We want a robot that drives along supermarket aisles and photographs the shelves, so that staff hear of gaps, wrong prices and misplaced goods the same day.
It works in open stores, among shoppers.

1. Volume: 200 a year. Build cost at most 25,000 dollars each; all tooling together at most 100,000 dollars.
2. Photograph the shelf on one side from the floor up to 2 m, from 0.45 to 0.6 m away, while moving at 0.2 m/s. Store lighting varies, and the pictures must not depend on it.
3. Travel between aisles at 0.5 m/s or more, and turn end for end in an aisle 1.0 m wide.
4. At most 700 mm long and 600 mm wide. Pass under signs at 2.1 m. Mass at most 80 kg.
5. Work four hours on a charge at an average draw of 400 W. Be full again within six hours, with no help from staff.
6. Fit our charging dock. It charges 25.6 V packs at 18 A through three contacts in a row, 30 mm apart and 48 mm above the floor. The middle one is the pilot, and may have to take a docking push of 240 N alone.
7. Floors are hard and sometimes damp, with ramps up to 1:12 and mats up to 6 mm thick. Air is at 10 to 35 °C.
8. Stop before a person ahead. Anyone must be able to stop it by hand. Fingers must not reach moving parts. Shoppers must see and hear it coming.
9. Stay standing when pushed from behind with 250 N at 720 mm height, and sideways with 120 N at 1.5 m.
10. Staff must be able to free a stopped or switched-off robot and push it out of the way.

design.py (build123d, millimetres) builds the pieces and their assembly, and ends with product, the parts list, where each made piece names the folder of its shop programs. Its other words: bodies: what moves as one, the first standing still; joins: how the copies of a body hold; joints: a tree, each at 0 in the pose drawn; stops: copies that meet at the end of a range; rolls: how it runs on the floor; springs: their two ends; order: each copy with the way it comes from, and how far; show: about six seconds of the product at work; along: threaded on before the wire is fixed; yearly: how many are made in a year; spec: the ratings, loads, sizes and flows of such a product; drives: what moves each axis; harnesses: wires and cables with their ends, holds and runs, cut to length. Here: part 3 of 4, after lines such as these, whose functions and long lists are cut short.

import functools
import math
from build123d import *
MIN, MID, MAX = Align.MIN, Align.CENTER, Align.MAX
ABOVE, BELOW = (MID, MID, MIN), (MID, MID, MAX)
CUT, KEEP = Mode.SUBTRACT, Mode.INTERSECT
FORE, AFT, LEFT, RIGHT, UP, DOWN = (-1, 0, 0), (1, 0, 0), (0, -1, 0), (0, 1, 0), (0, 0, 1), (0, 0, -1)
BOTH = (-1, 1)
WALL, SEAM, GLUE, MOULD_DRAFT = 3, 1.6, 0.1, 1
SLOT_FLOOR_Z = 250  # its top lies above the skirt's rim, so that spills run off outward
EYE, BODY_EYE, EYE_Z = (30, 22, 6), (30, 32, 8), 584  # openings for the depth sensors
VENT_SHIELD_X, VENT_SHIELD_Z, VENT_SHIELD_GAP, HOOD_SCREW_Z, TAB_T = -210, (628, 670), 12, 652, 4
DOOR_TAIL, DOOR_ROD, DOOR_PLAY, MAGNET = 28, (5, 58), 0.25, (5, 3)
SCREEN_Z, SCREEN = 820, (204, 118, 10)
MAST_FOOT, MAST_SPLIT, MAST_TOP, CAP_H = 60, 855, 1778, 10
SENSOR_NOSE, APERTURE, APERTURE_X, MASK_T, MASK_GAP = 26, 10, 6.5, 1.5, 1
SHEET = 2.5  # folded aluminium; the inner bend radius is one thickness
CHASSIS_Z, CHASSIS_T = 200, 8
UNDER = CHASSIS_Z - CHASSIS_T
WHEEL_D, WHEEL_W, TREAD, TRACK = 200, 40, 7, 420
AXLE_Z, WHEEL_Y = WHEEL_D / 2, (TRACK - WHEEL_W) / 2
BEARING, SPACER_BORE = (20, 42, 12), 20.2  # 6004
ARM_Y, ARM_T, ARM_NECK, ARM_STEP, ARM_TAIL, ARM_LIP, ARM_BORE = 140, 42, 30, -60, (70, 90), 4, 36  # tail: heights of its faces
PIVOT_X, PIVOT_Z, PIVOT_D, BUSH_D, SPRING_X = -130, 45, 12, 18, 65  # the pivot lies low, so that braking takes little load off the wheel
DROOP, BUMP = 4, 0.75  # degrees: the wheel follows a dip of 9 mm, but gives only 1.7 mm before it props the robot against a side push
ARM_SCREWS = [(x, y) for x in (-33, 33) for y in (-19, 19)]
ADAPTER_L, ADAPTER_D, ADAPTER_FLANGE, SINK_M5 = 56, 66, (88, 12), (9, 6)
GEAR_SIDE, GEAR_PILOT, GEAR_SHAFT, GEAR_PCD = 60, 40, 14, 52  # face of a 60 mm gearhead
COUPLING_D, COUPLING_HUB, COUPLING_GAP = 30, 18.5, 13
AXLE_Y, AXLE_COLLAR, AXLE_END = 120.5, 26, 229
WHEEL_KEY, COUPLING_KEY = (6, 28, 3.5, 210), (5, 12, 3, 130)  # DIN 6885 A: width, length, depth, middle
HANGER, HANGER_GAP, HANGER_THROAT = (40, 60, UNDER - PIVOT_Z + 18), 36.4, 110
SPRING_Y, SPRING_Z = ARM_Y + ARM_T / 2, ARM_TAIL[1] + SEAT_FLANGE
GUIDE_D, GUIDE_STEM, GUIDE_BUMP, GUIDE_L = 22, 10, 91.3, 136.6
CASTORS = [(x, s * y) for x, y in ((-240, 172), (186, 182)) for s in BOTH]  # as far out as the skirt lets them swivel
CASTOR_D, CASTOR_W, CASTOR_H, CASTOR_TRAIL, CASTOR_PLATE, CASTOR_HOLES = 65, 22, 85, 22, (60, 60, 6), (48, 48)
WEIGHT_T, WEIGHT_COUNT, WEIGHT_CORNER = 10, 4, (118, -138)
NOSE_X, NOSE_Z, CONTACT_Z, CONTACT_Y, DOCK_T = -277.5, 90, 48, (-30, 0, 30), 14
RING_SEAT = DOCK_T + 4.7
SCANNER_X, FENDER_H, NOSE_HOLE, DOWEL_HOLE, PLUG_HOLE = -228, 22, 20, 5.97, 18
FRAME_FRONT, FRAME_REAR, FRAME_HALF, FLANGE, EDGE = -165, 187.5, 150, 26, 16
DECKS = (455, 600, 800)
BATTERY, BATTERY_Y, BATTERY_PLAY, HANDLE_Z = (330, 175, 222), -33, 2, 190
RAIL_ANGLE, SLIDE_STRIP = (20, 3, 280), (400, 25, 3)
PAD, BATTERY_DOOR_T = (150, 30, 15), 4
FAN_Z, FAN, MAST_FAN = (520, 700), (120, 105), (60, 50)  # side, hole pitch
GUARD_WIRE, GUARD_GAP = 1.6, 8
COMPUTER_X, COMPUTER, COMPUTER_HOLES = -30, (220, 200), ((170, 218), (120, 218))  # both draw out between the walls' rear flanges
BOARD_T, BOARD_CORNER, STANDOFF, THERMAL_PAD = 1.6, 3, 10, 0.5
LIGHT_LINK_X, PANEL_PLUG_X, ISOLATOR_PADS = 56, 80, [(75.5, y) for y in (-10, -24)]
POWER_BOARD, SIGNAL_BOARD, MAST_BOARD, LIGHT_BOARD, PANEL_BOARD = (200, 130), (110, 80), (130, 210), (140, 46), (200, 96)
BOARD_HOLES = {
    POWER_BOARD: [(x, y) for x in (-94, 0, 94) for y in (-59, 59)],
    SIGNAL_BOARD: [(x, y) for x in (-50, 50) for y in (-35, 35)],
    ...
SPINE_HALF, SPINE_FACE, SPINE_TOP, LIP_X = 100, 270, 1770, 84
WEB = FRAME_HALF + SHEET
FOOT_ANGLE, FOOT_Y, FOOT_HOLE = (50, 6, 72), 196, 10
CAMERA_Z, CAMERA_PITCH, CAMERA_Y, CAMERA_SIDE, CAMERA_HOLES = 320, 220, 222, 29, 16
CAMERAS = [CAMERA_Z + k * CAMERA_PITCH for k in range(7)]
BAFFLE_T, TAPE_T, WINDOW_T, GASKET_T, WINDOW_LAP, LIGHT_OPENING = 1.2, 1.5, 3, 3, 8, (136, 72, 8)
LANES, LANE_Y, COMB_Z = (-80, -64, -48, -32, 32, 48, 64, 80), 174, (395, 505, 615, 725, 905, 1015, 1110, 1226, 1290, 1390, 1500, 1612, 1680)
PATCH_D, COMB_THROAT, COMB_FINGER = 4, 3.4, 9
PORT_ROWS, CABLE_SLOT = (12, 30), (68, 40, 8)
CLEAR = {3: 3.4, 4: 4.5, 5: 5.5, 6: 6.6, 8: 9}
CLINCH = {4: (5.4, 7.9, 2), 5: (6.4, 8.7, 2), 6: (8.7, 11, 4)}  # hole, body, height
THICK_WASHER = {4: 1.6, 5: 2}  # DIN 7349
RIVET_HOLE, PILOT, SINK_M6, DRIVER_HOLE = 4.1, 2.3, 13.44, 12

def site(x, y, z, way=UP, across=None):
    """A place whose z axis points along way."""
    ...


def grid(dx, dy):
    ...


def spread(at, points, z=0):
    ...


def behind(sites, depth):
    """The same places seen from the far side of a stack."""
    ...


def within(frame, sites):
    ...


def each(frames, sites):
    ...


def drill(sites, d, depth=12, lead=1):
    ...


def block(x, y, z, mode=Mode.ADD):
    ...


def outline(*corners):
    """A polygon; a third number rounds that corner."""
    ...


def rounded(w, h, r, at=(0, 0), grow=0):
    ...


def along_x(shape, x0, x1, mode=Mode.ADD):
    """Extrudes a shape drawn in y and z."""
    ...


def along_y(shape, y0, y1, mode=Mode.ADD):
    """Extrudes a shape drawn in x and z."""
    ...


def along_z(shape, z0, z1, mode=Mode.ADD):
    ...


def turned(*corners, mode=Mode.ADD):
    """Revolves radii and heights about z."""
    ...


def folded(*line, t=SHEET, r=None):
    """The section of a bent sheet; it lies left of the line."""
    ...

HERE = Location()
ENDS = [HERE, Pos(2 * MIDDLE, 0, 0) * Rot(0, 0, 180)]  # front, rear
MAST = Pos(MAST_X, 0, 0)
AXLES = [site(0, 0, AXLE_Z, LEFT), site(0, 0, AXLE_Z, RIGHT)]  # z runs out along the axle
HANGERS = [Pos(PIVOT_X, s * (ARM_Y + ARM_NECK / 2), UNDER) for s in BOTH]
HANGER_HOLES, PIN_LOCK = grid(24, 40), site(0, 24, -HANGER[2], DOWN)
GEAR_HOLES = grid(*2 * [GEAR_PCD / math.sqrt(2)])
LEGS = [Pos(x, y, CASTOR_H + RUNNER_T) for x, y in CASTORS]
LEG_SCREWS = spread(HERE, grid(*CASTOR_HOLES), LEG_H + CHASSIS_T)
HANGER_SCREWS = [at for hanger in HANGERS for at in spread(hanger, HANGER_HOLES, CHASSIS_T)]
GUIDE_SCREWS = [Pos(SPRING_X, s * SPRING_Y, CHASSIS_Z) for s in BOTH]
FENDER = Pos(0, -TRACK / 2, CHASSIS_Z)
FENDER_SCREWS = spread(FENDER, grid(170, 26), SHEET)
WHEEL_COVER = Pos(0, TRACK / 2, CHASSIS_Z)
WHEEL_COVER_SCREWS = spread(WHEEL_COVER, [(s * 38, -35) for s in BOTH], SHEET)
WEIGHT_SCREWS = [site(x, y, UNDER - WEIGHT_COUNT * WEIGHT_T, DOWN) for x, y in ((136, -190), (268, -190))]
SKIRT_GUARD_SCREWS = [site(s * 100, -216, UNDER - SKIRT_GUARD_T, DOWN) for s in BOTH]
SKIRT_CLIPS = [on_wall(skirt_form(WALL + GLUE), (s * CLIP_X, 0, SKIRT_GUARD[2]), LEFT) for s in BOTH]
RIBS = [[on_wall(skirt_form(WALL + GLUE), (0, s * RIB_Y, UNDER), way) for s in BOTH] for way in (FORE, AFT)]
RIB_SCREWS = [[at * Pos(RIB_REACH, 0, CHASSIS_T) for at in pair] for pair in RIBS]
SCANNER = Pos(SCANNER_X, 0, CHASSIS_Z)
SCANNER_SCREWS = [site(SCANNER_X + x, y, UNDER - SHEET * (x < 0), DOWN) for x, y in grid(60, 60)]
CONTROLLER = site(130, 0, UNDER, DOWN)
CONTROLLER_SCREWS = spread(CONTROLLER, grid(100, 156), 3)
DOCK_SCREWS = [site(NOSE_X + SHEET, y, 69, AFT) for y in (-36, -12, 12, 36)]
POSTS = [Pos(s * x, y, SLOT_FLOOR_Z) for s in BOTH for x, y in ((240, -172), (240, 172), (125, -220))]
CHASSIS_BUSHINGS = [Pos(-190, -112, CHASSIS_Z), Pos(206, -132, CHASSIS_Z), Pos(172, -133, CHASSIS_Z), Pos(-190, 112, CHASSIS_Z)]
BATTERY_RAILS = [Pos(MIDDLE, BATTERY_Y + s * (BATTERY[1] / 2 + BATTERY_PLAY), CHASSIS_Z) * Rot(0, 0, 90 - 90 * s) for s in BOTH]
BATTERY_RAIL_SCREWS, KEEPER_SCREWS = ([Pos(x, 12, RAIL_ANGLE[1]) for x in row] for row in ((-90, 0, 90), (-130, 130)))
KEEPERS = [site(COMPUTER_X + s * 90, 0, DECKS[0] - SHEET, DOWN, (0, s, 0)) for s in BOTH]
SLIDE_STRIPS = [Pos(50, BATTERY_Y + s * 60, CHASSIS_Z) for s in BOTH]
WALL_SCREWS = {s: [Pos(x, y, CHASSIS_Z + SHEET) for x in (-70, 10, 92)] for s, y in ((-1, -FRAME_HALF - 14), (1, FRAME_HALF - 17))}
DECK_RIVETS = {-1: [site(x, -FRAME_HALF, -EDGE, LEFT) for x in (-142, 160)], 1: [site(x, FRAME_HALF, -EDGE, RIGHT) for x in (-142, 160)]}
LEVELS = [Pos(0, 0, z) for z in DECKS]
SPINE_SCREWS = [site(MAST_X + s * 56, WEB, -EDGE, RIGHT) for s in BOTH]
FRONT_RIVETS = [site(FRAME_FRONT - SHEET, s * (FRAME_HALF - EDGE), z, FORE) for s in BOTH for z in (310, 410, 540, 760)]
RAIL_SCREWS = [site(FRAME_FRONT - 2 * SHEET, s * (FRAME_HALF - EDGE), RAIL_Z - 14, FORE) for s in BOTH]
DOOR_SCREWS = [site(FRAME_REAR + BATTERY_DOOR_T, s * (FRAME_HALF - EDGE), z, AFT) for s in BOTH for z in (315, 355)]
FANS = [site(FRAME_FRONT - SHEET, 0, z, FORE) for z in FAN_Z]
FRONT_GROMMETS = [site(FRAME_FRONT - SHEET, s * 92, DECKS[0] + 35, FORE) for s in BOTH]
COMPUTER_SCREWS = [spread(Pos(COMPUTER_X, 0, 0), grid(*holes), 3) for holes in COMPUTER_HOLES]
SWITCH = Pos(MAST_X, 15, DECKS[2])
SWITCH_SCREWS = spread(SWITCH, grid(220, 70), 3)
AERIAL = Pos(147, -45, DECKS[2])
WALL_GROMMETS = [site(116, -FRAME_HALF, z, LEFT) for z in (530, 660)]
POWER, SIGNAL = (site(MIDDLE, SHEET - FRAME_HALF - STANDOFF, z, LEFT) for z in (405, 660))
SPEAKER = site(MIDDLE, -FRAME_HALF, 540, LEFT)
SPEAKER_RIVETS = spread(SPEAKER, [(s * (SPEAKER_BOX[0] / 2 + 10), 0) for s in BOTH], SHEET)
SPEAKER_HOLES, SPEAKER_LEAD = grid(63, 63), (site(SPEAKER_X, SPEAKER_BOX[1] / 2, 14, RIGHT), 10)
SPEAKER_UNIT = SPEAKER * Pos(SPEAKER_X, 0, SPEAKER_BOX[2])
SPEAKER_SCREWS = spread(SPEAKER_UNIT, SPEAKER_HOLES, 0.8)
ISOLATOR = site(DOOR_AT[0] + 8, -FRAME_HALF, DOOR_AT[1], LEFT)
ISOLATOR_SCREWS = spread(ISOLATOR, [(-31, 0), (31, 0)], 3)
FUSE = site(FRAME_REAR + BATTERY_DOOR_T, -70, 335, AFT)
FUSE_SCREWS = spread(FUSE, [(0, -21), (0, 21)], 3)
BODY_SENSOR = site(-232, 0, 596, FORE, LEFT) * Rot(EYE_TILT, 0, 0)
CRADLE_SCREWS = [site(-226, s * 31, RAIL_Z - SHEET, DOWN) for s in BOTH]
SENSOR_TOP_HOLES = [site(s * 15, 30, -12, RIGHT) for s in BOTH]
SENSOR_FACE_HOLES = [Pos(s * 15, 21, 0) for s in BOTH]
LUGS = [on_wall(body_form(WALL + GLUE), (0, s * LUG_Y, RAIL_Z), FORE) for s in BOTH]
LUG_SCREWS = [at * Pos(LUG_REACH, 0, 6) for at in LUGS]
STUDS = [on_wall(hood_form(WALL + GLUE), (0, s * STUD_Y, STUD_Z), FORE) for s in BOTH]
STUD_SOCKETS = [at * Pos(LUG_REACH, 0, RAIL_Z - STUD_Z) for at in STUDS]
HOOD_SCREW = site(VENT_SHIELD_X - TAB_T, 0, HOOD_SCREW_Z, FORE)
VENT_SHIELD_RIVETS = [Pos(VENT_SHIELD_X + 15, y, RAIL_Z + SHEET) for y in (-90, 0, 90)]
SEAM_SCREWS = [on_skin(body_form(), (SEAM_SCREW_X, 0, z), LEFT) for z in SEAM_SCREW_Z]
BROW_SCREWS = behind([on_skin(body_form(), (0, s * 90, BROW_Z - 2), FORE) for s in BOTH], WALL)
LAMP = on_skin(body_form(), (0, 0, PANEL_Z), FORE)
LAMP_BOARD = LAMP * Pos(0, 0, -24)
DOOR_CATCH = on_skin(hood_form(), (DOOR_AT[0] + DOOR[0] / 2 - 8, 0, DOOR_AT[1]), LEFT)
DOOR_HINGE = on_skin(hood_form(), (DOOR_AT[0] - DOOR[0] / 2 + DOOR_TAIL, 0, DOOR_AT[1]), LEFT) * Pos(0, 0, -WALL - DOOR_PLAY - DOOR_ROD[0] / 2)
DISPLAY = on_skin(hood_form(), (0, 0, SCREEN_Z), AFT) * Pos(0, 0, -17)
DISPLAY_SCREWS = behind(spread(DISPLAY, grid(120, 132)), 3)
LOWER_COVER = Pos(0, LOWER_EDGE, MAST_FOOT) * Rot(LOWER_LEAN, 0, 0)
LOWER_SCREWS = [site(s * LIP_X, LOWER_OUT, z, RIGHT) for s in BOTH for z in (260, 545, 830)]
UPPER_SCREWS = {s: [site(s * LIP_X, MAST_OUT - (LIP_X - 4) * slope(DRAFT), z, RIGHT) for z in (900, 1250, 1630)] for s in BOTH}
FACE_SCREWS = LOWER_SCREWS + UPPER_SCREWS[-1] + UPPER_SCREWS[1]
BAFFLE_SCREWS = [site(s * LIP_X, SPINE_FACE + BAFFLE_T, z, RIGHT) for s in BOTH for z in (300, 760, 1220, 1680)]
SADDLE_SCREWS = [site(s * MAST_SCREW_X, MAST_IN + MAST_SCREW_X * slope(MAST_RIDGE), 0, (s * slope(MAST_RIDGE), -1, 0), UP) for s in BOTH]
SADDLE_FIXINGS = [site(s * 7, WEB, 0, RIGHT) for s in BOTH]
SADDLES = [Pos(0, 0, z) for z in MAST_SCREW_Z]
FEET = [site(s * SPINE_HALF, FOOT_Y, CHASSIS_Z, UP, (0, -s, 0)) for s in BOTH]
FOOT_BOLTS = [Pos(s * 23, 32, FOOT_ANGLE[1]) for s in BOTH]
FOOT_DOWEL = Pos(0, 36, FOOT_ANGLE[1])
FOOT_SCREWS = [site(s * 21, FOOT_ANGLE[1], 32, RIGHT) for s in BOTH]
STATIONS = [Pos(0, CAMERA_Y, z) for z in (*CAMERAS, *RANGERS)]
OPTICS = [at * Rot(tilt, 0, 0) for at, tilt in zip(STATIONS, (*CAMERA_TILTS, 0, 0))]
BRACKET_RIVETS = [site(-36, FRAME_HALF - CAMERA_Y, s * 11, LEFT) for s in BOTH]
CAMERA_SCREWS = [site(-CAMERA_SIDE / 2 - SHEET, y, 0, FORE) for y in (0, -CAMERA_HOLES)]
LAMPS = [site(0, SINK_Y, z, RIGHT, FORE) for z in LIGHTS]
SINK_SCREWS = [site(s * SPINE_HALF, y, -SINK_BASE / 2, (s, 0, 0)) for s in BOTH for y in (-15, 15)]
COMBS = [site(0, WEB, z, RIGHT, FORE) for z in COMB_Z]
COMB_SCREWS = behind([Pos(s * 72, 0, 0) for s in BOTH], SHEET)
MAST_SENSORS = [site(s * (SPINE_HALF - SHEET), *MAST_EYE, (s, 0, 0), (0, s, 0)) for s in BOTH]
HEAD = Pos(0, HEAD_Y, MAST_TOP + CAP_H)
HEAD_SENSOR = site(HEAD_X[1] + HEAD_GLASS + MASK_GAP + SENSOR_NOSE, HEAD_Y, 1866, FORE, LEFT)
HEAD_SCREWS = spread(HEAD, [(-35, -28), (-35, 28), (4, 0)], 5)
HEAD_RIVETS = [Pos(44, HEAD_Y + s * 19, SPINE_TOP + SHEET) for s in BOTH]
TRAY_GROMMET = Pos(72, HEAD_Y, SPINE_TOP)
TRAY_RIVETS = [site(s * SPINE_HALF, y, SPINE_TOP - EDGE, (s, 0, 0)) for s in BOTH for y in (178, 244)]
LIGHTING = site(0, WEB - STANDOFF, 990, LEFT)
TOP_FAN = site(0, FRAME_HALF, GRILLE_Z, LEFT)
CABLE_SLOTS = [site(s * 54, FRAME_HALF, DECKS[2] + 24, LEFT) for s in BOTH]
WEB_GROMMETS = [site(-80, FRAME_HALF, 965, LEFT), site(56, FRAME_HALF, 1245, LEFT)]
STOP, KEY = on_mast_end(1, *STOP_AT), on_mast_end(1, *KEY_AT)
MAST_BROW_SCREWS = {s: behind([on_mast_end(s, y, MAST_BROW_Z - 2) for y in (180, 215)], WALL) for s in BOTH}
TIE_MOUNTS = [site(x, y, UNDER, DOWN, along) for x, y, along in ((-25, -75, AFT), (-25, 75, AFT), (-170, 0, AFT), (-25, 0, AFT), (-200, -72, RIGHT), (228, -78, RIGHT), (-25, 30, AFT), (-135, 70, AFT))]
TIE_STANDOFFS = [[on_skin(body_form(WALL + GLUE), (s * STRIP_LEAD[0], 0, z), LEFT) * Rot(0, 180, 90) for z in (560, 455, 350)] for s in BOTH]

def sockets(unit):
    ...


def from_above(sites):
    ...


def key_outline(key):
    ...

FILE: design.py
def make_cable_comb():
    """Eight clips for the network cables, each of two springy fingers with a lead-in."""
    high, throat = LANE_Y - WEB, COMB_THROAT / 2
    root, top = high - COMB_FINGER, high + 5
    with BuildPart() as comb:
        along_y(outline((-87, 0), (87, 0), (87, root, 2), (25, root, 2), (25, 4, 3), (-25, 4, 3), (-25, root, 2), (-87, root, 2)), -1.5, 1.5)
        for x in LANES:
            for s in BOTH:
                along_y(outline(*[(x + s * dx, z) for dx, z in ((throat, root), (throat, top - 2.5), (throat + 1.2, top), (throat + 2, top), (throat + 2, root))]), -1.5, 1.5)
        with Locations(*from_above(COMB_SCREWS)):
            Cylinder(3, 11, align=ABOVE)
        drill([site(x, 4, high, RIGHT) for x in LANES], PATCH_D)
        drill(COMB_SCREWS, PILOT, 11)
    return comb.part


# ======== Circuit boards

def bare_board(size, t=BOARD_T):
    with BuildPart() as board:
        along_z(rounded(*size, BOARD_CORNER), 0, t)
        drill(spread(HERE, BOARD_HOLES[size], t), 3.2)
    return board.part


def make_power_board():
    with BuildPart() as board:
        add(bare_board(POWER_BOARD))
        drill(spread(HERE, ISOLATOR_PADS, BOARD_T), 4.4)
    return board.part


def make_signal_board():
    return bare_board(SIGNAL_BOARD)


def make_mast_board():
    return bare_board(MAST_BOARD)


def make_light_board():
    return bare_board(LIGHT_BOARD)


def make_thermal_pad():
    return bare_board(LIGHT_BOARD, THERMAL_PAD)


def make_panel_board():
    return bare_board(PANEL_BOARD)


# ======== Bought units

def make_castor_plate():
    with BuildPart() as plate:
        along_z(rounded(*CASTOR_PLATE), -2.5, 0)
        drill(spread(HERE, grid(*CASTOR_HOLES)), 6.4)
        turned((0, -1), (18, -1), (18, -2.5), (23, -6.6), (5, -6.6), (5, -14.2), (7.4, -14.2), (4.8, -16.6), (0, -16.6))  # upper race and king pin
    return plate.part


def make_castor_fork():
    top, axle = -11.5, CASTOR_D / 2 - CASTOR_H
    with BuildPart() as fork:
        along_x(folded((18.5, -90), (18.5, top), (-18.5, top), (-18.5, -90)), -60, 60)
        along_y(outline((-25, top), (25, top), (CASTOR_TRAIL + 14, axle - 11, 9), (CASTOR_TRAIL - 4, axle - 11, 9), (-25, top - 9)), -20, 20, KEEP)
        turned((0, top), (25, top), (23, top + 4.5), (0, top + 4.5))
        drill([HERE], 10.2, 15)
        with Locations(site(CASTOR_TRAIL, 0, axle, RIGHT)):
            Cylinder(4, 49)
        for s in BOTH:
            with BuildSketch(Plane(site(CASTOR_TRAIL, s * 18.5, axle, (0, s, 0)))):
                RegularPolygon(6.5, 6, major_radius=False)
            extrude(amount=5)
    return fork.part


def make_castor_wheel():
    r, w = CASTOR_D / 2, CASTOR_W / 2
    half = [(4.1, 15.8), (9, 15.8), (9, 5), (r - 12, 5), (r - 10, w), (r, w, 4)]
    with BuildPart() as wheel:
        turned(*half, *[(c[0], -c[1], *c[2:]) for c in half[::-1]])
    return wheel.part


def make_gearmotor():
    """Bevel box, planetary stages, motor, brake and encoder; the output face is z = 0."""
    half = GEAR_SIDE / 2
    with BuildPart() as unit:
        along_z(rounded(GEAR_SIDE, GEAR_SIDE, 5), -64, 0)
        Cylinder(GEAR_PILOT / 2 - 0.01, 3, align=ABOVE)
        along_x(rounded(57, 57, 8, (0, -32)), -160, -85)
        for x0, x1, d in ((-half, -85, GEAR_SIDE - 1), (-160, -192, 55), (-192, -212, 46)):
            with Locations(site(x0, 0, -32, FORE)):
                Cylinder(d / 2, x0 - x1, align=ABOVE)
        along_z(rounded(26, 28, 3, (-145, 0)), -5, 13)
        sockets("Gearmotor")
        drill([Pos(0, 0, 3)], 17.1, 23)
        drill(spread(HERE, GEAR_HOLES), 5, 13)
    return unit.part


def make_gearmotor_shaft():
    with BuildPart() as shaft:
        turned((0, -19.9), (8.5, -19.9), (8.5, 5), (GEAR_SHAFT / 2 - 0.01, 5), (GEAR_SHAFT / 2 - 0.01, 23), (0, 23))
        along_x(Pos(0, 14) * key_outline(COUPLING_KEY), 4, 9)
    return shaft.part


def sectors(starts, angle, r0, z0, z1):
    for start in starts:
        revolve((Plane.XZ * outline((r0, z0), (COUPLING_D / 2, z0), (COUPLING_D / 2, z1), (r0, z1))).rotate(Axis.Z, start), Axis.Z, angle)


def make_coupling_hub():
    with BuildPart() as hub:
        Cylinder(COUPLING_D / 2, COUPLING_HUB, align=ABOVE)
        Hole(GEAR_SHAFT / 2)
        block((0, GEAR_SHAFT / 2 + 2.3), (-2.5, 2.5), (0, COUPLING_HUB), CUT)
        sectors((15, 195), 60, 8, COUPLING_HUB, COUPLING_HUB + COUPLING_GAP - 1.5)
    return hub.part


def make_coupling_spider():
    with BuildPart() as spider:
        Cylinder(7.8, COUPLING_GAP, align=ABOVE)
        sectors((-15, 75, 165, 255), 30, 7, 0, COUPLING_GAP)
    return spider.part


def make_battery():
    with BuildPart() as pack:
        Box(*BATTERY, align=ABOVE)
        fillet(pack.edges().filter_by(Axis.Z), 8)
        for s in BOTH:  # a sunk bar handle at each end
            with Locations(site(s * BATTERY[0] / 2, 0, HANDLE_Z, (s, 0, 0))):
                Box(96, 54, 42, align=BELOW, mode=CUT)
                with Locations((0, 0, -8)):
                    Cylinder(7, 96, rotation=(0, 90, 0))
        sockets("Battery")
    return pack.part


def make_slide_strip():
    with BuildPart() as strip:
        Box(*SLIDE_STRIP, align=ABOVE)
    return strip.part


def make_keeper_seal():
    """As it sits: the battery squeezes its bulb by a quarter."""
    leg, t, _ = RAIL_ANGLE
    tip = DECKS[0] - SHEET - CHASSIS_Z - SLIDE_STRIP[2] - BATTERY[2]
    with BuildPart() as seal:
        along_x(rounded(t + 5, 16, 3, (t / 2, tip - 8)), -125, 125)
        block((-125, 125), (0, t), (0, leg), CUT)
    return seal.part


def eared_case(unit, length, width, height, screws, ears):
    Box(length, width, height, align=ABOVE)
    along_z(rounded(*ears, 4), 0, 3)
    drill(screws, CLEAR[4])
    sockets(unit)


def computer(unit, height, holes):
    with BuildPart() as case:
        eared_case(unit, *COMPUTER, height, spread(HERE, grid(*holes), 3), (holes[0] + 20, holes[1] + 18))
        with Locations((0, 0, height)), GridLocations(0, 14, 1, 13):
            Box(COMPUTER[0], 9, 16, align=BELOW, mode=CUT)
    return case.part


def make_navigation_computer():
    return computer("Navigation computer", 85, COMPUTER_HOLES[0])


def make_vision_computer():
    return computer("Vision computer", 150, COMPUTER_HOLES[1])


def make_network_switch():
    with BuildPart() as case:
        eared_case("Network switch", 200, 110, 42, within(SWITCH, SWITCH_SCREWS), (236, 90))
    return case.part


def make_motor_controller():
    with BuildPart() as case:
        block((-60, 30), (-34, 34), (28, 44))  # safe-motion module
        eared_case("Motor controller", 120, 136, 28, within(CONTROLLER, CONTROLLER_SCREWS), (116, 172))
    return case.part


def make_laser_scanner():
    with BuildPart() as body:
        along_z(rounded(80, 80, 8), 0, 48)
        drill(behind(spread(HERE, grid(60, 60)), 0), 5)
        sockets("Laser scanner")
    return body.part


def make_scanner_optics():
    with BuildPart() as optics:
        turned((0, 48), (30, 48), (36, 82), (38, 82), (38, 94, 3), (0, 94))
    return optics.part


def make_depth_sensor():
    with BuildPart() as sensor:
        along_z(rounded(44, 44, 3, (0, 8)), -24, 0)
        along_z(rounded(*EYE, grow=-1), 0, SENSOR_NOSE)
        drill([Pos(s * APERTURE_X, 0, SENSOR_NOSE) for s in BOTH], APERTURE, 0.6)
        drill(SENSOR_TOP_HOLES + SENSOR_FACE_HOLES, 3, 7)
        sockets("Depth sensor")
    return sensor.part


def make_shelf_camera():
    with BuildPart() as camera:
        along_y(rounded(CAMERA_SIDE, CAMERA_SIDE, 2), -22, 8)
        revolve(outline((0, 8), (12.7, 8), (12.7, 12), (14, 12), (14, 28), (15, 28), (15, 38), (13, 38), (11, 35), (0, 36)), Axis.Y)  # C-mount lens
        drill(CAMERA_SCREWS, 3, 9)
        sockets("Shelf camera")
    return camera.part


def make_laser_ranger():
    with BuildPart() as ranger:
        along_y(rounded(CAMERA_SIDE, 24, 2), -22, 40)
        drill([site(s * 6.5, 40, 0, RIGHT) for s in BOTH], 10, 1)
        drill(CAMERA_SCREWS, 3, 9)
        sockets("Laser ranger")
    return ranger.part


def make_display():
    with BuildPart() as display:
        along_z(rounded(*SCREEN, grow=12), -3, 0)
        along_z(rounded(*SCREEN, grow=-4.5), 0, 11)
        along_z(rounded(190, 116, 4), -13, -3)
        drill(within(DISPLAY, DISPLAY_SCREWS), CLEAR[3])
        sockets("Display")
    return display.part


def make_nose_sensor():
    with BuildPart() as sensor:
        turned((0, -22), (9, -22), (9, 27), (7.5, 27), (7.5, 26), (0, 26))
    return sensor.part


def make_aerial():
    with BuildPart() as aerial:
        turned((0, 0), (27, 0), (25, 16, 5), (0, 16))
    return aerial.part


def make_isolator():
    # the main switch, behind the door in the hood
    with BuildPart() as switch:
        along_z(rounded(50, 50, 5), 0, 28)
        along_z(rounded(74, 20, 5), 0, 3)
        drill(within(ISOLATOR, ISOLATOR_SCREWS), CLEAR[4])
        add(make_isolator_knob(), mode=CUT)
    return switch.part


def make_isolator_knob():
    with BuildPart() as knob:
        turned((0, 21), (8, 21), (8, 24), (5, 24), (5, 28), (18, 28), (17, 34), (0, 34))
        along_z(rounded(32, 10, 4), 34, 48)
    return knob.part


def make_main_fuse():
    with BuildPart() as holder:
        along_z(rounded(64, 28, 4), 0, 24)
        along_z(rounded(18, 54, 5), 0, 3)
        drill(within(FUSE, FUSE_SCREWS), CLEAR[4])
    return holder.part


def make_fan_frame(side, pitch):
    with BuildPart() as frame:
        along_z(rounded(side, side, 5), 0, 25)
        Hole(side / 2 - 2.2)
        Cylinder(0.18 * side, 3.4, align=ABOVE)
        Box(side - 2, 4, 3.4, align=ABOVE)
        Box(4, side - 2, 3.4, align=ABOVE)
        drill(spread(HERE, grid(pitch, pitch), 25), CLEAR[4], 25)
    return frame.part


def make_fan_rotor(side):
    hub, tip = 0.18 * side, side / 2 - 5
    with BuildPart() as rotor:
        turned((0, 3.4), (hub, 3.4), (hub, 24, 2), (0, 24))
        with PolarLocations((hub + tip) / 2 - 2, 7), Locations(Location((0, 0, 14), (45, 0, 0))):
            Box(tip - hub + 3, 0.2 * side, 1.2)
    return rotor.part


def make_fan_guard(side, pitch):
    with BuildPart() as guard:
        with BuildSketch():
            for r in range(side // 2 - 3, 2, -GUARD_GAP):
                Circle(r + GUARD_WIRE / 2)
                Circle(r - GUARD_WIRE / 2, mode=CUT)
            for s in BOTH:
                Rectangle(pitch * math.sqrt(2), GUARD_WIRE, rotation=45 * s)
            with Locations(*grid(pitch, pitch)):
                Circle(CLEAR[4] / 2 + GUARD_WIRE)
                Circle(CLEAR[4] / 2, mode=CUT)
        extrude(amount=GUARD_WIRE)
    return guard.part


def make_speaker():
    with BuildPart() as speaker:
        along_z(rounded(78, 78, 10), 0, 0.8)
        turned((0, -34), (25, -34), (25, -20), (28, -20), (36, 0), (0, 0))
        turned((0, -19), (27, -19), (35, 0.8), (0, 0.8), mode=CUT)
        drill(spread(HERE, SPEAKER_HOLES, 0.8), 3.6)
    return speaker.part


def make_speaker_cone():
    line = [(36.5, 0.8), (34.5, 0.8), (31.5, 3), (28.5, 0.8), (10, -15), (5, -12.5), (0, -12)]
    with BuildPart() as cone:
        turned(*line, *[(r, z + 0.6) for r, z in line[::-1]])
    return cone.part


def make_stop_body():
    with BuildPart() as body:
        turned((0, -13), (11, -13), (11, 0), (14.75, 0), (14.75, 11, 1.2), (0, 11))
    return body.part


def make_stop_head():
    with BuildPart() as head:
        turned((0, 11), (9, 11), (9, 20), (20, 20, 1.5), (20, 39, 9.5), (0, 39))
    return head.part


def make_stop_contacts():
    with BuildPart() as contacts:
        along_z(rounded(29.5, 29.5, 2), -19, -13)
        with Locations((-5, 0, -19), (5, 0, -19)):
            Box(9.7, 38, 28, align=BELOW)
    return contacts.part


def make_key_switch():
    with BuildPart() as body:
        turned((0, -13), (11, -13), (11, 0), (15, 0), (15, 9, 1.5), (9.5, 9), (9.5, 10.5, 0.6), (0, 10.5))
        block((-1, 1), (-4, 4), (2, 11), CUT)
    return body.part


# ======== Standard parts

def hexagon(af, z0, z1, mode=Mode.ADD):
    along_z(outline(*[(af / math.sqrt(3) * math.cos(k * math.pi / 3), af / math.sqrt(3) * math.sin(k * math.pi / 3)) for k in range(6)]), z0, z1, mode)


def shank(d, length):
    return (0, -length), (0.38 * d, -length), (d / 2, 0.12 * d - length)


def make_cap_screw(d, length):
    head, key = {5: (8.5, 4), 6: (10, 5), 8: (13, 6)}[d]
    with BuildPart() as screw:
        turned(*shank(d, length), (d / 2, 0), (head / 2, 0), (head / 2, 0.9 * d), (0.45 * head, d), (0, d))
        hexagon(key, 0.45 * d, d, CUT)
    return screw.part


def make_button_screw(d, length):
    head, high, key = {3: (5.7, 1.65, 2), 4: (7.6, 2.2, 2.5), 5: (9.5, 2.75, 3), 8: (14, 4.4, 5)}[d]
    with BuildPart() as screw:
        turned(*shank(d, length), (d / 2, 0), (head / 2, 0), (head / 2, 0.15 * high), (0.36 * head, 0.8 * high, d / 2), (0.22 * head, high), (0, high))
        hexagon(key, 0.3 * high, high, CUT)
    return screw.part


def make_countersunk_screw(d, length):
    with BuildPart() as screw:
        turned(*shank(d, length), (d / 2, -0.62 * d), (1.12 * d, 0), (0, 0))
        hexagon(4, -2.6, 0, CUT)
    return screw.part


def make_set_screw():
    with BuildPart() as screw:
        turned(*shank(5, 12), (2.5, 0), (0, 0))
        hexagon(2.5, -3, 0, CUT)
    return screw.part


def make_tapping_screw():
    with BuildPart() as screw:
        turned((0, -9.5), (0.3, -9.5), (1.45, -7.2), (1.45, 0), (2.75, 0), (2.75, 1.4), (1.8, 2.4), (0, 2.4))
        block((-1.5, 1.5), (-0.35, 0.35), (1.1, 2.4), CUT)
        block((-0.35, 0.35), (-1.5, 1.5), (1.1, 2.4), CUT)
    return screw.part


def make_nut(d, af, high):
    with BuildPart() as nut:
        hexagon(af, 0, high)
        Hole(d / 2)
    return nut.part


def make_ring(bore, outside, z0, z1):
    with BuildPart() as ring:
        turned((bore / 2, z0), (outside / 2, z0), (outside / 2, z1), (bore / 2, z1))
    return ring.part


def make_clinch_nut(d):
    hole, body, high = CLINCH[d]
    with BuildPart() as nut:
        turned((d / 2, -0.9), (hole / 2, -0.9), (hole / 2, 0), (body / 2, 0), (body / 2, high), (d / 2, high))
    return nut.part


def make_rivet():
    grip = 2 * SHEET
    with BuildPart() as rivet:
        turned((0, 0.5), (1.2, 0.5), (1.2, 1.7), (2.7, 1.4), (4.2, 0.6), (4.2, 0), (2, 0), (2, -grip), (2.9, -grip), (2.9, -grip - 2), (2.1, -grip - 4), (0, -grip - 4))
    return rivet.part


def make_dowel():
    with BuildPart() as pin:
        Cylinder(3, 14, align=ABOVE)
        chamfer(pin.edges().filter_by(GeomType.CIRCLE), 0.6)
    return pin.part


def make_magnet():
    with BuildPart() as magnet:
        Cylinder(MAGNET[0] / 2, MAGNET[1], align=BELOW)
    return magnet.part


def make_post():
    high = SLOT_FLOOR_Z - CHASSIS_Z
    with BuildPart() as post:
        hexagon(10, -high, 0)
        turned(*shank(5, high + 8), (2.5, -high), (0, -high))
        drill([HERE], 5)
    return post.part


def make_bush():
    r = BUSH_D / 2 + 0.02  # 18 s7, in H7
    with BuildPart() as bush:
        turned((PIVOT_D / 2, -9), (r - 0.4, -9), (r, -8.6), (r, 0), (12, 0), (12, 3), (PIVOT_D / 2, 3))
    return bush.part


def make_circlip(groove, t, width, lug):
    r = groove / 2
    with BuildPart() as clip:
        with BuildSketch():
            with Locations((0, 0.2 * width)):
                Circle(r + 0.8 * width)
            Rectangle(2.9 * lug, r + lug, align=(MID, MAX))
            Circle(r + lug, mode=KEEP)
            Circle(r, mode=CUT)
            Rectangle(0.9 * lug, r + lug, align=(MID, MAX), mode=CUT)
        extrude(amount=t)
    return clip.part


def make_key(key):
    with BuildPart() as piece:
        along_x(key_outline(key), 0, key[0])
    return piece.part


def make_grommet(hole, bore, panel=SHEET):
    rim = hole / 2 + 2.5
    with BuildPart() as grommet:
        turned((bore / 2, 2, 0.8), (rim, 2, 1), (rim, 0), (hole / 2, 0), (hole / 2, -panel), (rim - 1.2, -panel), (hole / 2, -panel - 2, 0.8), (bore / 2, -panel - 2, 0.8))
    return grommet.part


def make_blanking_plug():
    r = PLUG_HOLE / 2
    with BuildPart() as plug:
        turned((0, 1.5), (r + 2, 1.5, 1), (r + 2, 0), (r, 0), (r, -WALL), (r + 1, -WALL), (r - 0.5, -WALL - 2), (0, -WALL - 2))
    return plug.part


def make_tie_mount(height):
    with BuildPart() as mount:
        along_z(rounded(19, 19, 2), 0, 1.5)
        Box(10, 7, height, align=ABOVE)
        block((-2.7, 2.7), (-4, 4), (height - 3, height - 1.2), CUT)
    return mount.part


def make_edge_guard():
    with BuildPart() as guard:
        along_z(rounded(*CABLE_SLOT, grow=3), 0, 1.2)
        along_z(rounded(*CABLE_SLOT), -SHEET, 0)
        along_z(rounded(*CABLE_SLOT, grow=3), -SHEET - 1.2, -SHEET)
        along_z(rounded(*CABLE_SLOT, grow=-1.2), -5, 2, CUT)
    return guard.part


# ======== The copies

PLACES, SPOT, JOINS = {}, {}, []


def fit(piece, places=(HERE,), **joins):
    """Places copies of a piece and names them; press=, glue= and the like name what each is joined to."""
    names = []
    for k, at in enumerate(places):
        PLACES.setdefault(piece, []).append(at)
        names.append(f"{piece}-{len(PLACES[piece])}")
        SPOT[names[-1]] = at
        JOINS.extend([names[-1], hosts[k % len(hosts)], how] for how, hosts in joins.items())
    return names


def sunk(sites, depth):
    return [at * Pos(0, 0, -depth) for at in sites]


def in_mast(*sites):
    return each([MAST], sites)


def put(names, way, travel=60):
    return [{"put": names, "from": list(way), "travel": travel}]


def driven(piece, places, travel=25, **joins):
    """Steps that bring each copy in along its own axis."""
    ways = {}
    for name in fit(piece, places, **joins):
        ways.setdefault(tuple(round(v, 5) + 0.0 for v in Plane(SPOT[name]).z_dir), []).append(name)
    return [step for way, names in ways.items() for step in put(names, way, travel)]


def clinched(d, screws, stack, host):
    return driven(f"Clinch nut M{d}", behind(screws, stack), 6, press=[host])


def group(name, steps, way, travel):
    return [{"group": name, "steps": steps}, *put(["@" + name], way, travel)]


def members(steps):
    return [name for step in steps for name in (members(step["steps"]) if "group" in step else step["put"]) if name[0] != "@"]


def standoffs(board, size, host):
    return driven("Standoff M3x10", spread(board, BOARD_HOLES[size], -STANDOFF), 6, press=[host])


def board_on(piece, board, size):
    return driven(piece, [board]) + driven("Button screw M3x8", spread(board, BOARD_HOLES[size], BOARD_T))


BODIES, JOINTS, STOPS, SPRINGS, DRIVES = {"frame": ["Chassis-1"]}, [], [], [], []


def hinge(name, on, names, at, axis, **more):
    BODIES[name] = names
    JOINTS.append({"name": name, "type": "hinge", "on": on, "moves": name, "at": list(at), "axis": list(axis), **more})


def castor_steps(k):
    x, y = CASTORS[k]
    at, corner = Pos(x, y, CASTOR_H), f"{'front' if x < 0 else 'rear'} {'left' if y < 0 else 'right'}"
    name = corner + " castor"
    fork, wheel = fit("Castor fork", [at]), fit("Castor wheel", [site(x + CASTOR_TRAIL, y, CASTOR_D / 2, RIGHT)])
    hinge(name + " swivel", "frame", fork, (x, y, CASTOR_H), UP)
    hinge(name, name + " swivel", wheel, (x + CASTOR_TRAIL, y, CASTOR_D / 2), LEFT)
    steps = [{"put": fit("Castor leg", [LEGS[k]])}, *put(fit(corner.capitalize() + " runner", [at]), DOWN), *put(fit("Castor plate", [at]) + fork + wheel, DOWN, 90)]
    for screw in behind(spread(at, grid(*CASTOR_HOLES)), 2.5):
        steps.append({"put": fit("Cap screw M6x20", [screw]), "path": [[0, 0, -22], [0, 25 if screw.position.Y > y else -25, 0], [0, 0, -80]]})
    return group(name, steps, DOWN, 60) + driven("Countersunk screw M6x20", each([LEGS[k]], LEG_SCREWS))


def drive_steps(k):
    side, s, n = ("left", "right")[k], BOTH[k], k + 1
    out, back = (0, s, 0), (0, -s, 0)
    arm, axle, gear_face = f"{side.capitalize()} swing arm-1", f"Axle-{n}", ARM_Y - ADAPTER_L

    def on(y, x=0):
        return [AXLES[k] * Pos(x, 0, y)]

    def pivot(y):
        return [Pos(0, 0, PIVOT_Z - AXLE_Z) * on(y, PIVOT_X)[0]]

    def bearing(y):
        return fit("Bearing outer ring", on(y)) + fit("Bearing inner ring", on(y), press=[axle])  # the outer rings slide in; lip and adapter shut them in

    outer, inner = bearing(ARM_Y + ARM_T - ARM_LIP - BEARING[2]), bearing(ARM_Y + ARM_LIP)
    spacer = fit("Bearing spacer", on(ARM_Y + ARM_LIP + BEARING[2]))
    hubs = fit("Coupling hub", [on(AXLE_Y + COUPLING_HUB)[0] * Rot(180, 0, 0), on(AXLE_Y - COUPLING_GAP - COUPLING_HUB)[0]])
    shaft, motor = fit("Gearmotor shaft", on(gear_face)), fit("Gearmotor", on(gear_face))
    inboard = [*put(fit("Circlip 20", on(ARM_Y + ARM_LIP - 1.25), snap=[axle]), back),
               *put(fit("Key 5x5x12", on(COUPLING_KEY[3], GEAR_SHAFT / 2 - COUPLING_KEY[2])), AFT, 8),
               *put(hubs[:1], back), *put(fit("Coupling spider", on(AXLE_Y - COUPLING_GAP)), back)]
    wheel = [*put(fit("Key 6x6x28", on(WHEEL_KEY[3], BEARING[0] / 2 - WHEEL_KEY[2])), AFT, 10),
             *group(side + " wheel", [{"put": fit("Wheel hub", on(WHEEL_Y))}, *put(fit("Tread", on(WHEEL_Y), overmould=[f"Wheel hub-{n}"]), out)], out, 60),
             *driven("Washer 8x30", on(WHEEL_Y + WHEEL_W)), *driven("Lock washer M8", on(WHEEL_Y + WHEEL_W + 4)), *driven("Cap screw M8x20", on(WHEEL_Y + WHEEL_W + 6.5))]
    gearing = [{"put": motor + shaft}, *put(hubs[1:], out), *put(fit("Motor adapter", on(gear_face)), out, 80),
               *driven("Cap screw M5x60", spread(on(ARM_Y - SINK_M5[1])[0], GEAR_HOLES), 70)]
    steps = [{"put": fit(side.capitalize() + " swing arm", on(ARM_Y))},
             *driven("Pivot bush", pivot(ARM_Y + ARM_NECK) + behind(pivot(ARM_Y), 0), press=[arm]),
             *put(outer, back), *put(fit("Axle", on(AXLE_Y)), out, 80), *put(spacer, back), *put(inner, back),
             *inboard, *group(side + " gearmotor", gearing, back, 60),
             *driven("Cap screw M5x45", spread(on(ARM_Y + ARM_T - SINK_M5[1])[0], ARM_SCREWS), 60),
             *driven("Spring seat", [Pos(SPRING_X, s * SPRING_Y, ARM_TAIL[1])], press=[arm])]
    turning = [axle, outer[1], inner[1], *spacer, hubs[1], *shaft, *members(inboard + wheel)]
    hinge(side + " suspension", "frame", [c for c in members(steps) if c not in turning], (PIVOT_X, s * (ARM_Y + ARM_NECK / 2), PIVOT_Z), LEFT, range=[-DROOP, BUMP])
    hinge(side + " wheel", side + " suspension", turning, (0, s * TRACK / 2, AXLE_Z), LEFT)
    DRIVES.append({"joint": side + " wheel", "by": motor + shaft, "rated": 5, "peak": 12, "speed": 360, "brake": True})
    cheek, tip = ARM_Y + (ARM_NECK + HANGER[1]) / 2, site(SPRING_X, s * SPRING_Y, UNDER - GUIDE_L, DOWN)
    spring, washer = fit("Spring", [Pos(SPRING_X, s * SPRING_Y, SPRING_Z)]), fit("Washer 6x30", [tip])
    SPRINGS.append({"copy": spring[0], "from": ["frame", [SPRING_X, s * SPRING_Y, UNDER]], "to": [side + " suspension", [SPRING_X, s * SPRING_Y, SPRING_Z]]})
    STOPS.append({"joint": side + " suspension", "at": BUMP, "between": [f"Spring seat-{n}", f"Spring guide-{n}"]})
    STOPS.append({"joint": side + " suspension", "at": -DROOP, "between": [arm, *washer]})
    return [*put(fit("Hanger", HANGERS[k:n]), DOWN), *driven("Countersunk screw M6x20", HANGER_SCREWS[4 * k:4 * n]),
            *driven("Spring guide", [site(SPRING_X, s * SPRING_Y, UNDER, DOWN)]), *driven("Countersunk screw M6x20", GUIDE_SCREWS[k:n]),
            *put(spring, DOWN, 130), *group(side + " drive", steps, DOWN, 200),
            *put(fit("Pivot pin", behind(pivot(cheek), 0)), out, 80), *put(fit("Circlip 12", pivot(cheek - HANGER[1] - 1.25), snap=[f"Pivot pin-{n}"]), back, 8),
            *driven("Set screw", [HANGERS[k] * PIN_LOCK]), *put(washer, DOWN, 20), *driven("Lock washer M6", sunk([tip], -2)), *driven("Cap screw M6x14", sunk([tip], -3.8)),
            *wheel]


def nose_steps():
    contacts = [site(NOSE_X - DOCK_T, y, CONTACT_Z, AFT) for y in CONTACT_Y]
    nose = [site(NOSE_X, 0, NOSE_Z, FORE)]
    steps = [{"put": fit("Nose bracket")}, *put(fit("Dock block"), FORE), *driven("Tapping screw", DOCK_SCREWS),
             *put(fit("Dock contact", contacts), FORE), *driven("Nut M5", sunk(contacts, -DOCK_T)),
             *driven("Nut M5", sunk(contacts, -RING_SEAT - 0.8)),  # the ring terminals lie between the nuts, metal on metal
             *driven("Nose sensor", nose), *driven("Nut M18", nose + behind(nose, SHEET), 35)]
    return [*put(fit("Laser scanner", [SCANNER]) + fit("Scanner optics", [SCANNER]), UP), *driven("Button screw M5x16", SCANNER_SCREWS[2:]),
            *group("nose", steps, DOWN, 40), *driven("Button screw M5x16", SCANNER_SCREWS[:2])]


def chassis_steps():
    steps = [{"put": fit("Chassis", [Pos(0, 0, CHASSIS_Z)])},
             *driven("Dowel", sunk(in_mast(FEET[0] * FOOT_DOWEL), 13), press=["Chassis-1"]),
             *driven("Chassis grommet", CHASSIS_BUSHINGS, snap=["Chassis-1"]), *nose_steps(),
             *driven("Motor controller", [CONTROLLER]), *driven("Button screw M4x10", CONTROLLER_SCREWS), *driven("Tie mount", TIE_MOUNTS, glue=["Chassis-1"])]
    steps += [step for k in range(4) for step in castor_steps(k)] + drive_steps(0) + drive_steps(1)
    steps += [step for k in range(1, WEIGHT_COUNT + 1) for step in put(fit("Counterweight", [Pos(0, 0, UNDER - k * WEIGHT_T)]), LEFT, 120)]
    return steps + driven("Button screw M8x50", WEIGHT_SCREWS, 60) + put(fit("Skirt guard"), LEFT) + driven("Cap screw M6x12", SKIRT_GUARD_SCREWS)


def fan_steps(name, at, size):
    return [*put(fit(name + " frame", [at]) + fit(name + " rotor", [at]), Plane(at).z_dir, 30), *driven(name + " guard", sunk([at], -25), 10),
            *driven("Button screw M4x35", spread(at, grid(size[1], size[1]), 25 + GUARD_WIRE), 40)]

def deck_steps(k):
    level = LEVELS[k]
    tray = fit(("Computer deck", "Vision deck", "Top deck")[k], [level])
    unit, at, screws = ("Network switch", SWITCH, SWITCH_SCREWS) if k == 2 else (("Navigation computer", "Vision computer")[k], level * Pos(COMPUTER_X, 0, 0), each([level], COMPUTER_SCREWS[k]))
    steps = [{"put": tray}, *clinched(5, each([level] * (k > 0), SPINE_SCREWS), 3 * SHEET, *tray), *clinched(4, screws, 3 + SHEET, *tray)]
    if k == 0:
        below = each(KEEPERS, KEEPER_SCREWS)
        steps += [*clinched(5, below, RAIL_ANGLE[1] + SHEET, *tray), *driven("Battery keeper", KEEPERS, 40), *driven("Button screw M5x10", below),
                  *driven("Keeper seal", KEEPERS, glue=["Battery keeper-1", "Battery keeper-2"])]
    steps += [*driven(unit, [at]), *driven("Button screw M4x10", screws)]
    return group(f"deck {k + 1}", steps, LEFT, 60) + driven("Rivet", each([level], DECK_RIVETS[1]))


def wall_steps(side, piece):
    wall = fit(piece)
    k = BOTH.index(side)
    return [{"put": wall}, *clinched(5, [RAIL_SCREWS[k]], 3 * SHEET, *wall),
            *clinched(5, [ENDS[1] * RAIL_SCREWS[1 - k]], 2 * SHEET, *wall), *clinched(5, DOOR_SCREWS[2 * k:2 * k + 2], BATTERY_DOOR_T + SHEET, *wall)]


def rail_steps(k):
    end = ENDS[k:k + 1]
    rail = fit("Cover rail", end)
    shield = [{"put": fit("End vent shield", end)}, *clinched(5, each(end, [HOOD_SCREW]), TAB_T + SHEET, f"End vent shield-{k + 1}")]
    sensor = [{"put": fit("Sensor cradle", end)}, *put(fit("Depth sensor", each(end, [BODY_SENSOR])), DOWN),
              *driven("Button screw M3x8", sunk(each(each(end, [BODY_SENSOR]), SENSOR_TOP_HOLES), -SHEET))]
    steps = [{"put": rail}, *clinched(4, each(end, LUG_SCREWS), 6 + SHEET, *rail), *driven("Stud socket", each(end, STUD_SOCKETS), snap=rail),
             *group(("front", "rear")[k] + " vent shield", shield, UP, 20), *driven("Rivet", each(end, VENT_SHIELD_RIVETS)),
             *group(("front", "rear")[k] + " sensor", sensor, (FORE, AFT)[k], 50), *driven("Tapping screw", each(end, CRADLE_SCREWS))]
    return group(("front", "rear")[k] + " rail", steps, (FORE, AFT)[k], 40) + driven("Button screw M5x10", each(end, RAIL_SCREWS))


def frame_steps():
    left = [*wall_steps(-1, "Left wall"), *standoffs(POWER, POWER_BOARD, "Left wall-1"), *standoffs(SIGNAL, SIGNAL_BOARD, "Left wall-1"),
            *clinched(4, ISOLATOR_SCREWS, 3 + SHEET, "Left wall-1"), *driven("Grommet 20", WALL_GROMMETS, snap=["Left wall-1"]),
            *driven("Speaker box", [SPEAKER]), *driven("Rivet", SPEAKER_RIVETS)]
    front = [{"put": fit("Front wall")}, *clinched(4, each(FANS, spread(HERE, grid(FAN[1], FAN[1]))), SHEET, "Front wall-1"),
             *driven("Grommet 30", FRONT_GROMMETS, snap=["Front wall-1"]), *driven("Battery pad", [site(FRAME_FRONT, BATTERY_Y, 330, AFT)], glue=["Front wall-1"])]
    door = [{"put": fit("Battery door")}, *clinched(4, FUSE_SCREWS, 3 + BATTERY_DOOR_T, "Battery door-1"),
            *driven("Main fuse", [FUSE]), *driven("Button screw M4x10", FUSE_SCREWS),
            *driven("Battery pad", [site(FRAME_REAR, BATTERY_Y, FUSE.position.Z, FORE)], glue=["Battery door-1"])]
    return [*driven("Battery rail", BATTERY_RAILS), *driven("Button screw M5x10", each(BATTERY_RAILS, BATTERY_RAIL_SCREWS)), *driven("Slide strip", SLIDE_STRIPS, glue=["Chassis-1"]),
            *group("right wall", wall_steps(1, "Right wall"), UP, 40), *driven("Cap screw M6x10", WALL_SCREWS[1]),
            *deck_steps(0), *deck_steps(1), *deck_steps(2),
            *group("left wall", left, LEFT, 6), *driven("Cap screw M6x10", WALL_SCREWS[-1]), *driven("Rivet", each(LEVELS, DECK_RIVETS[-1])),
            *group("front wall", front, FORE, 18), *driven("Rivet", FRONT_RIVETS), *put(fit("Air dam", glue=["Front wall-1"]), FORE, 30),
            *fan_steps("Fan", FANS[0], FAN), *fan_steps("Fan", FANS[1], FAN), *rail_steps(0), *rail_steps(1),
            *driven("Fender", [FENDER]), *driven("Button screw M4x10", FENDER_SCREWS), *driven("Post", POSTS),
            *driven("Wheel cover", [WHEEL_COVER]), *driven("Button screw M4x10", WHEEL_COVER_SCREWS),
            *board_on("Power board", POWER, POWER_BOARD), *board_on("Signal board", SIGNAL, SIGNAL_BOARD),
            *put(fit("Speaker", [SPEAKER_UNIT]) + fit("Speaker cone", [SPEAKER_UNIT]), LEFT), *driven("Tapping screw", SPEAKER_SCREWS),
            *put(fit("Isolator", [ISOLATOR]) + fit("Isolator knob", [ISOLATOR]), LEFT), *driven("Button screw M4x10", ISOLATOR_SCREWS),
            *driven("Aerial", [AERIAL], glue=["Top deck-1"]),
            *put(fit("Battery", [Pos((FRAME_FRONT + FRAME_REAR) / 2, BATTERY_Y, CHASSIS_Z + SLIDE_STRIP[2])]), AFT, 400),
            *group("battery door", door, AFT, 40), *driven("Button screw M5x10", DOOR_SCREWS)]


def station_steps(k):
    unit = "Shelf camera" if k < len(CAMERAS) else "Laser ranger"
    steps = [{"put": fit("Camera bracket", in_mast(STATIONS[k]))}, *put(fit(unit, in_mast(OPTICS[k])), AFT, 20), *driven("Button screw M3x8", each(in_mast(OPTICS[k]), CAMERA_SCREWS))]
    return group(f"optic {k + 1}", steps, RIGHT, 130) + driven("Rivet", each(in_mast(STATIONS[k]), BRACKET_RIVETS))


def mast_steps():
    spine = "Spine-1"
    tray = [{"put": fit("Spine tray", [MAST])}, *clinched(4, in_mast(*HEAD_SCREWS), HEAD_SCREWS[0].position.Z - SPINE_TOP + SHEET, "Spine tray-1"),
            *driven("Grommet 20", in_mast(TRAY_GROMMET), snap=["Spine tray-1"]),
            *put(fit("Head bracket", [MAST]), UP), *driven("Rivet", in_mast(*HEAD_RIVETS)), *put(fit("Depth sensor", in_mast(HEAD_SENSOR)), AFT),
            *driven("Button screw M3x8", sunk(each(in_mast(HEAD_SENSOR), SENSOR_FACE_HOLES), -SHEET))]
    steps = [{"put": fit("Spine", [MAST])}]
    for at in in_mast(*LAMPS):  # slid down the empty channel
        steps += put(fit("Heat sink", [at]), UP, SPINE_TOP + 40 - at.position.Z) + driven("Button screw M4x10", each([at], SINK_SCREWS))
    steps += [*clinched(6, in_mast(*each(FEET, FOOT_SCREWS)), FOOT_ANGLE[1] + SHEET, spine), *clinched(4, in_mast(*BAFFLE_SCREWS), BAFFLE_T + SHEET, spine),
              *clinched(4, in_mast(*spread(TOP_FAN, grid(MAST_FAN[1], MAST_FAN[1]))), SHEET, spine),
              *standoffs(MAST * LIGHTING, MAST_BOARD, spine),
              *driven("Standoff M4x10", in_mast(*[site(at.position.X, SPINE_FACE - SHEET, at.position.Z, RIGHT) for at in FACE_SCREWS]), 6, press=[spine]),
              *driven("Grommet 20", in_mast(*WEB_GROMMETS), snap=[spine]), *driven("Edge guard", in_mast(*CABLE_SLOTS), snap=[spine]),
              *driven("Cable comb", in_mast(*COMBS), 20), *driven("Tapping screw", in_mast(*each(COMBS, COMB_SCREWS))),
              *put(fit("Cover saddle", in_mast(*SADDLES)), LEFT), *driven("Tapping screw", in_mast(*each(SADDLES, SADDLE_FIXINGS)))]
    for s, at in zip(BOTH, in_mast(*MAST_SENSORS)):
        steps += [{"put": fit("Depth sensor", [at]), "path": [[-s * 80, 0, 0], [0, 80, 0]]}, *driven("Button screw M3x8", sunk(each([at], SENSOR_FACE_HOLES), -SHEET))]
    steps += [step for k in range(len(STATIONS)) for step in station_steps(k)]
    steps += [step for at in in_mast(*LAMPS) for step in driven("Thermal pad", [at]) + board_on("Light board", at * Pos(0, 0, THERMAL_PAD), LIGHT_BOARD)]
    steps += [*group("head sensor", tray, UP, 40), *driven("Rivet", in_mast(*TRAY_RIVETS)),
              *board_on("Mast board", MAST * LIGHTING, MAST_BOARD), *fan_steps("Mast fan", MAST * TOP_FAN, MAST_FAN)]
    feet = in_mast(*FEET)
    front, rear = (driven("Mast foot", [at]) + driven("Cap screw M8x14", each([at], FOOT_BOLTS)) for at in feet)
    return [*front, {"group": "mast", "steps": steps}, {"put": ["@mast"], "path": [[0, 5, 0], [0, 0, 20], [0, 200, 0]]}, *rear,
            *driven("Cap screw M6x14", each(feet, FOOT_SCREWS)), *driven("Button screw M5x10", each(LEVELS[1:], SPINE_SCREWS), 140)]


def mast_cover_steps():
    glass = SPINE_FACE + BAFFLE_T + TAPE_T
    steps = [*put(fit("Baffle", [MAST]), RIGHT), *driven("Button screw M4x10", in_mast(*BAFFLE_SCREWS)),
             *put(fit("Window tape", in_mast(Pos(0, glass - TAPE_T, 0)), glue=["Baffle-1"]), RIGHT),
             *put(fit("Scan window", in_mast(Pos(0, glass, 0)), glue=["Window tape-1"]), RIGHT),
             *put(fit("Window gasket", in_mast(Pos(0, glass + WINDOW_T, 0)), glue=["Scan window-1"]), RIGHT),
             *put(fit("Lower mast cover", in_mast(LOWER_COVER)), RIGHT, 120), *driven("Button screw M4x10", in_mast(*LOWER_SCREWS))]
    for k, (s, end) in enumerate(zip(BOTH, ("Front", "Rear"))):
        cover = fit(end + " mast cover", [MAST])
        parts = [{"put": cover}, *put(fit(end + " mast brow", [MAST]), (s, 0, 0)), *driven("Tapping screw", in_mast(*MAST_BROW_SCREWS[s]))]
        if s > 0:
            parts += [*put(fit("Stop button body", in_mast(STOP)) + fit("Stop button head", in_mast(STOP)), Plane(STOP).z_dir),
                      *driven("Stop button nut", behind(in_mast(STOP), WALL)), *put(fit("Stop button contacts", in_mast(STOP)), FORE, 100),
                      *driven("Key switch", in_mast(KEY)), *driven("Key switch nut", behind(in_mast(KEY), WALL)), *put(fit("Key switch contacts", in_mast(KEY)), FORE, 100)]
        steps += group(end.lower() + " mast cover", parts, (s, 0, 0), 150) + driven("Button screw M4x10", in_mast(*each(SADDLES, SADDLE_SCREWS[k:k + 1]), *UPPER_SCREWS[s]))
    head = [{"put": fit("Head", in_mast(HEAD))}, *put(fit("Head window", in_mast(HEAD), glue=["Head-1"]), FORE, 10)]
    mask = driven("Sensor mask", sunk(in_mast(HEAD_SENSOR), -SENSOR_NOSE), glue=["Depth sensor-3"])
    inserts = [step for k in range(3) for step in driven("Insert M4", in_mast(*sunk(each(SADDLES[k:k + 1], SADDLE_SCREWS), WALL)), press=[f"Cover saddle-{k + 1}"])]
    return inserts + steps + [*driven("Mast cap", in_mast(Pos(0, 0, MAST_TOP)), 140), *mask,
                              {"group": "head", "steps": head}, {"put": ["@head"], "path": [[-4, 0, 0], [0, 0, 130]]}, *driven("Button screw M4x30", in_mast(*HEAD_SCREWS), 60)]


def shell_steps(k):
    end, inward = ("Front", "Rear")[k], (AFT, FORE)[k]
    shell, light = fit(end + " shell"), [end + " light band-1"]
    steps = [{"put": shell}, *put(fit(end + " slot roof", glue=light), DOWN), *put(fit(end + " light band", glue=shell), DOWN), *put(fit(end + " LED strip", glue=light), DOWN),
             *put(fit("Shell lug", each(ENDS[k:k + 1], LUGS), glue=shell), inward), *driven("Tie standoff", TIE_STANDOFFS[k], glue=shell),
             *put(fit("Body brow", ENDS[k:k + 1]), (FORE, AFT)[k]), *driven("Tapping screw", each(ENDS[k:k + 1], BROW_SCREWS))]
    if k:
        steps += [*put(fit("Seam strip", glue=shell), RIGHT), *driven("Insert M4", sunk(SEAM_SCREWS, WALL + GLUE), press=["Seam strip-1"])]
    else:
        steps += [*put(fit("Light box", [LAMP], glue=shell), inward), *put(fit("Light panel", [LAMP], glue=["Light box-1"]), FORE),
                  *put(fit("Panel board", [LAMP_BOARD]), -Plane(LAMP).z_dir), *driven("Tapping screw", behind(spread(LAMP_BOARD, BOARD_HOLES[PANEL_BOARD]), 0))]
    lugs = each(ENDS[k:k + 1], LUG_SCREWS)
    return group(end.lower() + " shell", steps, (FORE, AFT)[k], 300) + driven("Washer 4x12", lugs) + driven("Button screw M4x12", sunk(lugs, -THICK_WASHER[4]))


def cover_steps():
    steps = []
    for k, end in enumerate(("Front", "Rear")):
        skirt = fit(end + " skirt")
        ribs, floor = fit(end + " skirt rib", RIBS[k], glue=skirt), fit(end + " slot floor", glue=skirt)
        parts = [{"put": skirt}, *put(ribs, (AFT, FORE)[k]), *driven("Insert M5", sunk(RIB_SCREWS[k], CHASSIS_T), press=ribs),
                 *put(fit("Skirt clip", SKIRT_CLIPS[k:k + 1], glue=skirt), RIGHT), *put(floor, (AFT, FORE)[k], 330)]
        parts += [step for piece in (("Left slot wall", "Right slot wall", "Optics kerb"), ("Rear slot wall",))[k] for step in put(fit(piece, glue=floor), UP)]
        parts += put(fit("Skirt pocket", glue=skirt), RIGHT) if k else []
        steps += group(end.lower() + " skirt", parts, (FORE, AFT)[k], 330) + driven("Button screw M5x10", sunk(POSTS[3 * k:3 * k + 3], -WALL))
        steps += driven("Washer 5x15", RIB_SCREWS[k], 60) + driven("Button screw M5x16", sunk(RIB_SCREWS[k], -THICK_WASHER[5]), 70)
        steps += driven("Blanking plug", sunk(RIB_SCREWS[k], CHASSIS_Z - SLOT_FLOOR_Z - WALL), snap=floor)
    hood = fit("Hood")
    door = [{"put": fit("Hood door")}, *driven("Striker", [DOOR_CATCH], glue=["Hood door-1"])]
    frame = [{"put": fit("Door frame", glue=hood)}, *driven("Magnet", sunk([DOOR_CATCH], WALL + GLUE), glue=["Door frame-1"])]
    hinge("switch door", "frame", members(door), DOOR_HINGE.position, -Plane(DOOR_HINGE).y_dir, range=[0, 90], holds_by=["Magnet-1", "Striker-1"])
    STOPS.extend({"joint": "switch door", "at": angle, "between": ["Hood door-1", "Door frame-1"]} for angle in (0, 90))
    parts = [{"put": hood}, *put(fit("Hood insert", glue=hood), DOWN), *group("door", door, RIGHT, 60), *group("door frame", frame, -Plane(DOOR_HINGE).z_dir, 60),
             *put(fit("Display bezel", [DISPLAY], glue=hood), FORE), *put(fit("Display", [DISPLAY]), -Plane(DISPLAY).z_dir), *driven("Tapping screw", DISPLAY_SCREWS),
             *put(fit("Hood stud", each(ENDS, STUDS), glue=hood, snap=[f"Stud socket-{n}" for n in range(1, 5)]), DOWN),
             *put(fit("Hood tab", ENDS, glue=hood), DOWN), *put(fit("Side vent shield", glue=hood), DOWN)]
    return [*steps, *shell_steps(1), *shell_steps(0), *driven("Button screw M4x10", SEAM_SCREWS),
            {"group": "hood", "steps": parts}, {"put": ["@hood"], "path": [[0, 0, 245], [0, -500, 0]]}, *driven("Button screw M5x10", each(ENDS, [HOOD_SCREW]), 60)]


ORDER = chassis_steps() + frame_steps() + mast_steps() + mast_cover_steps() + cover_steps()
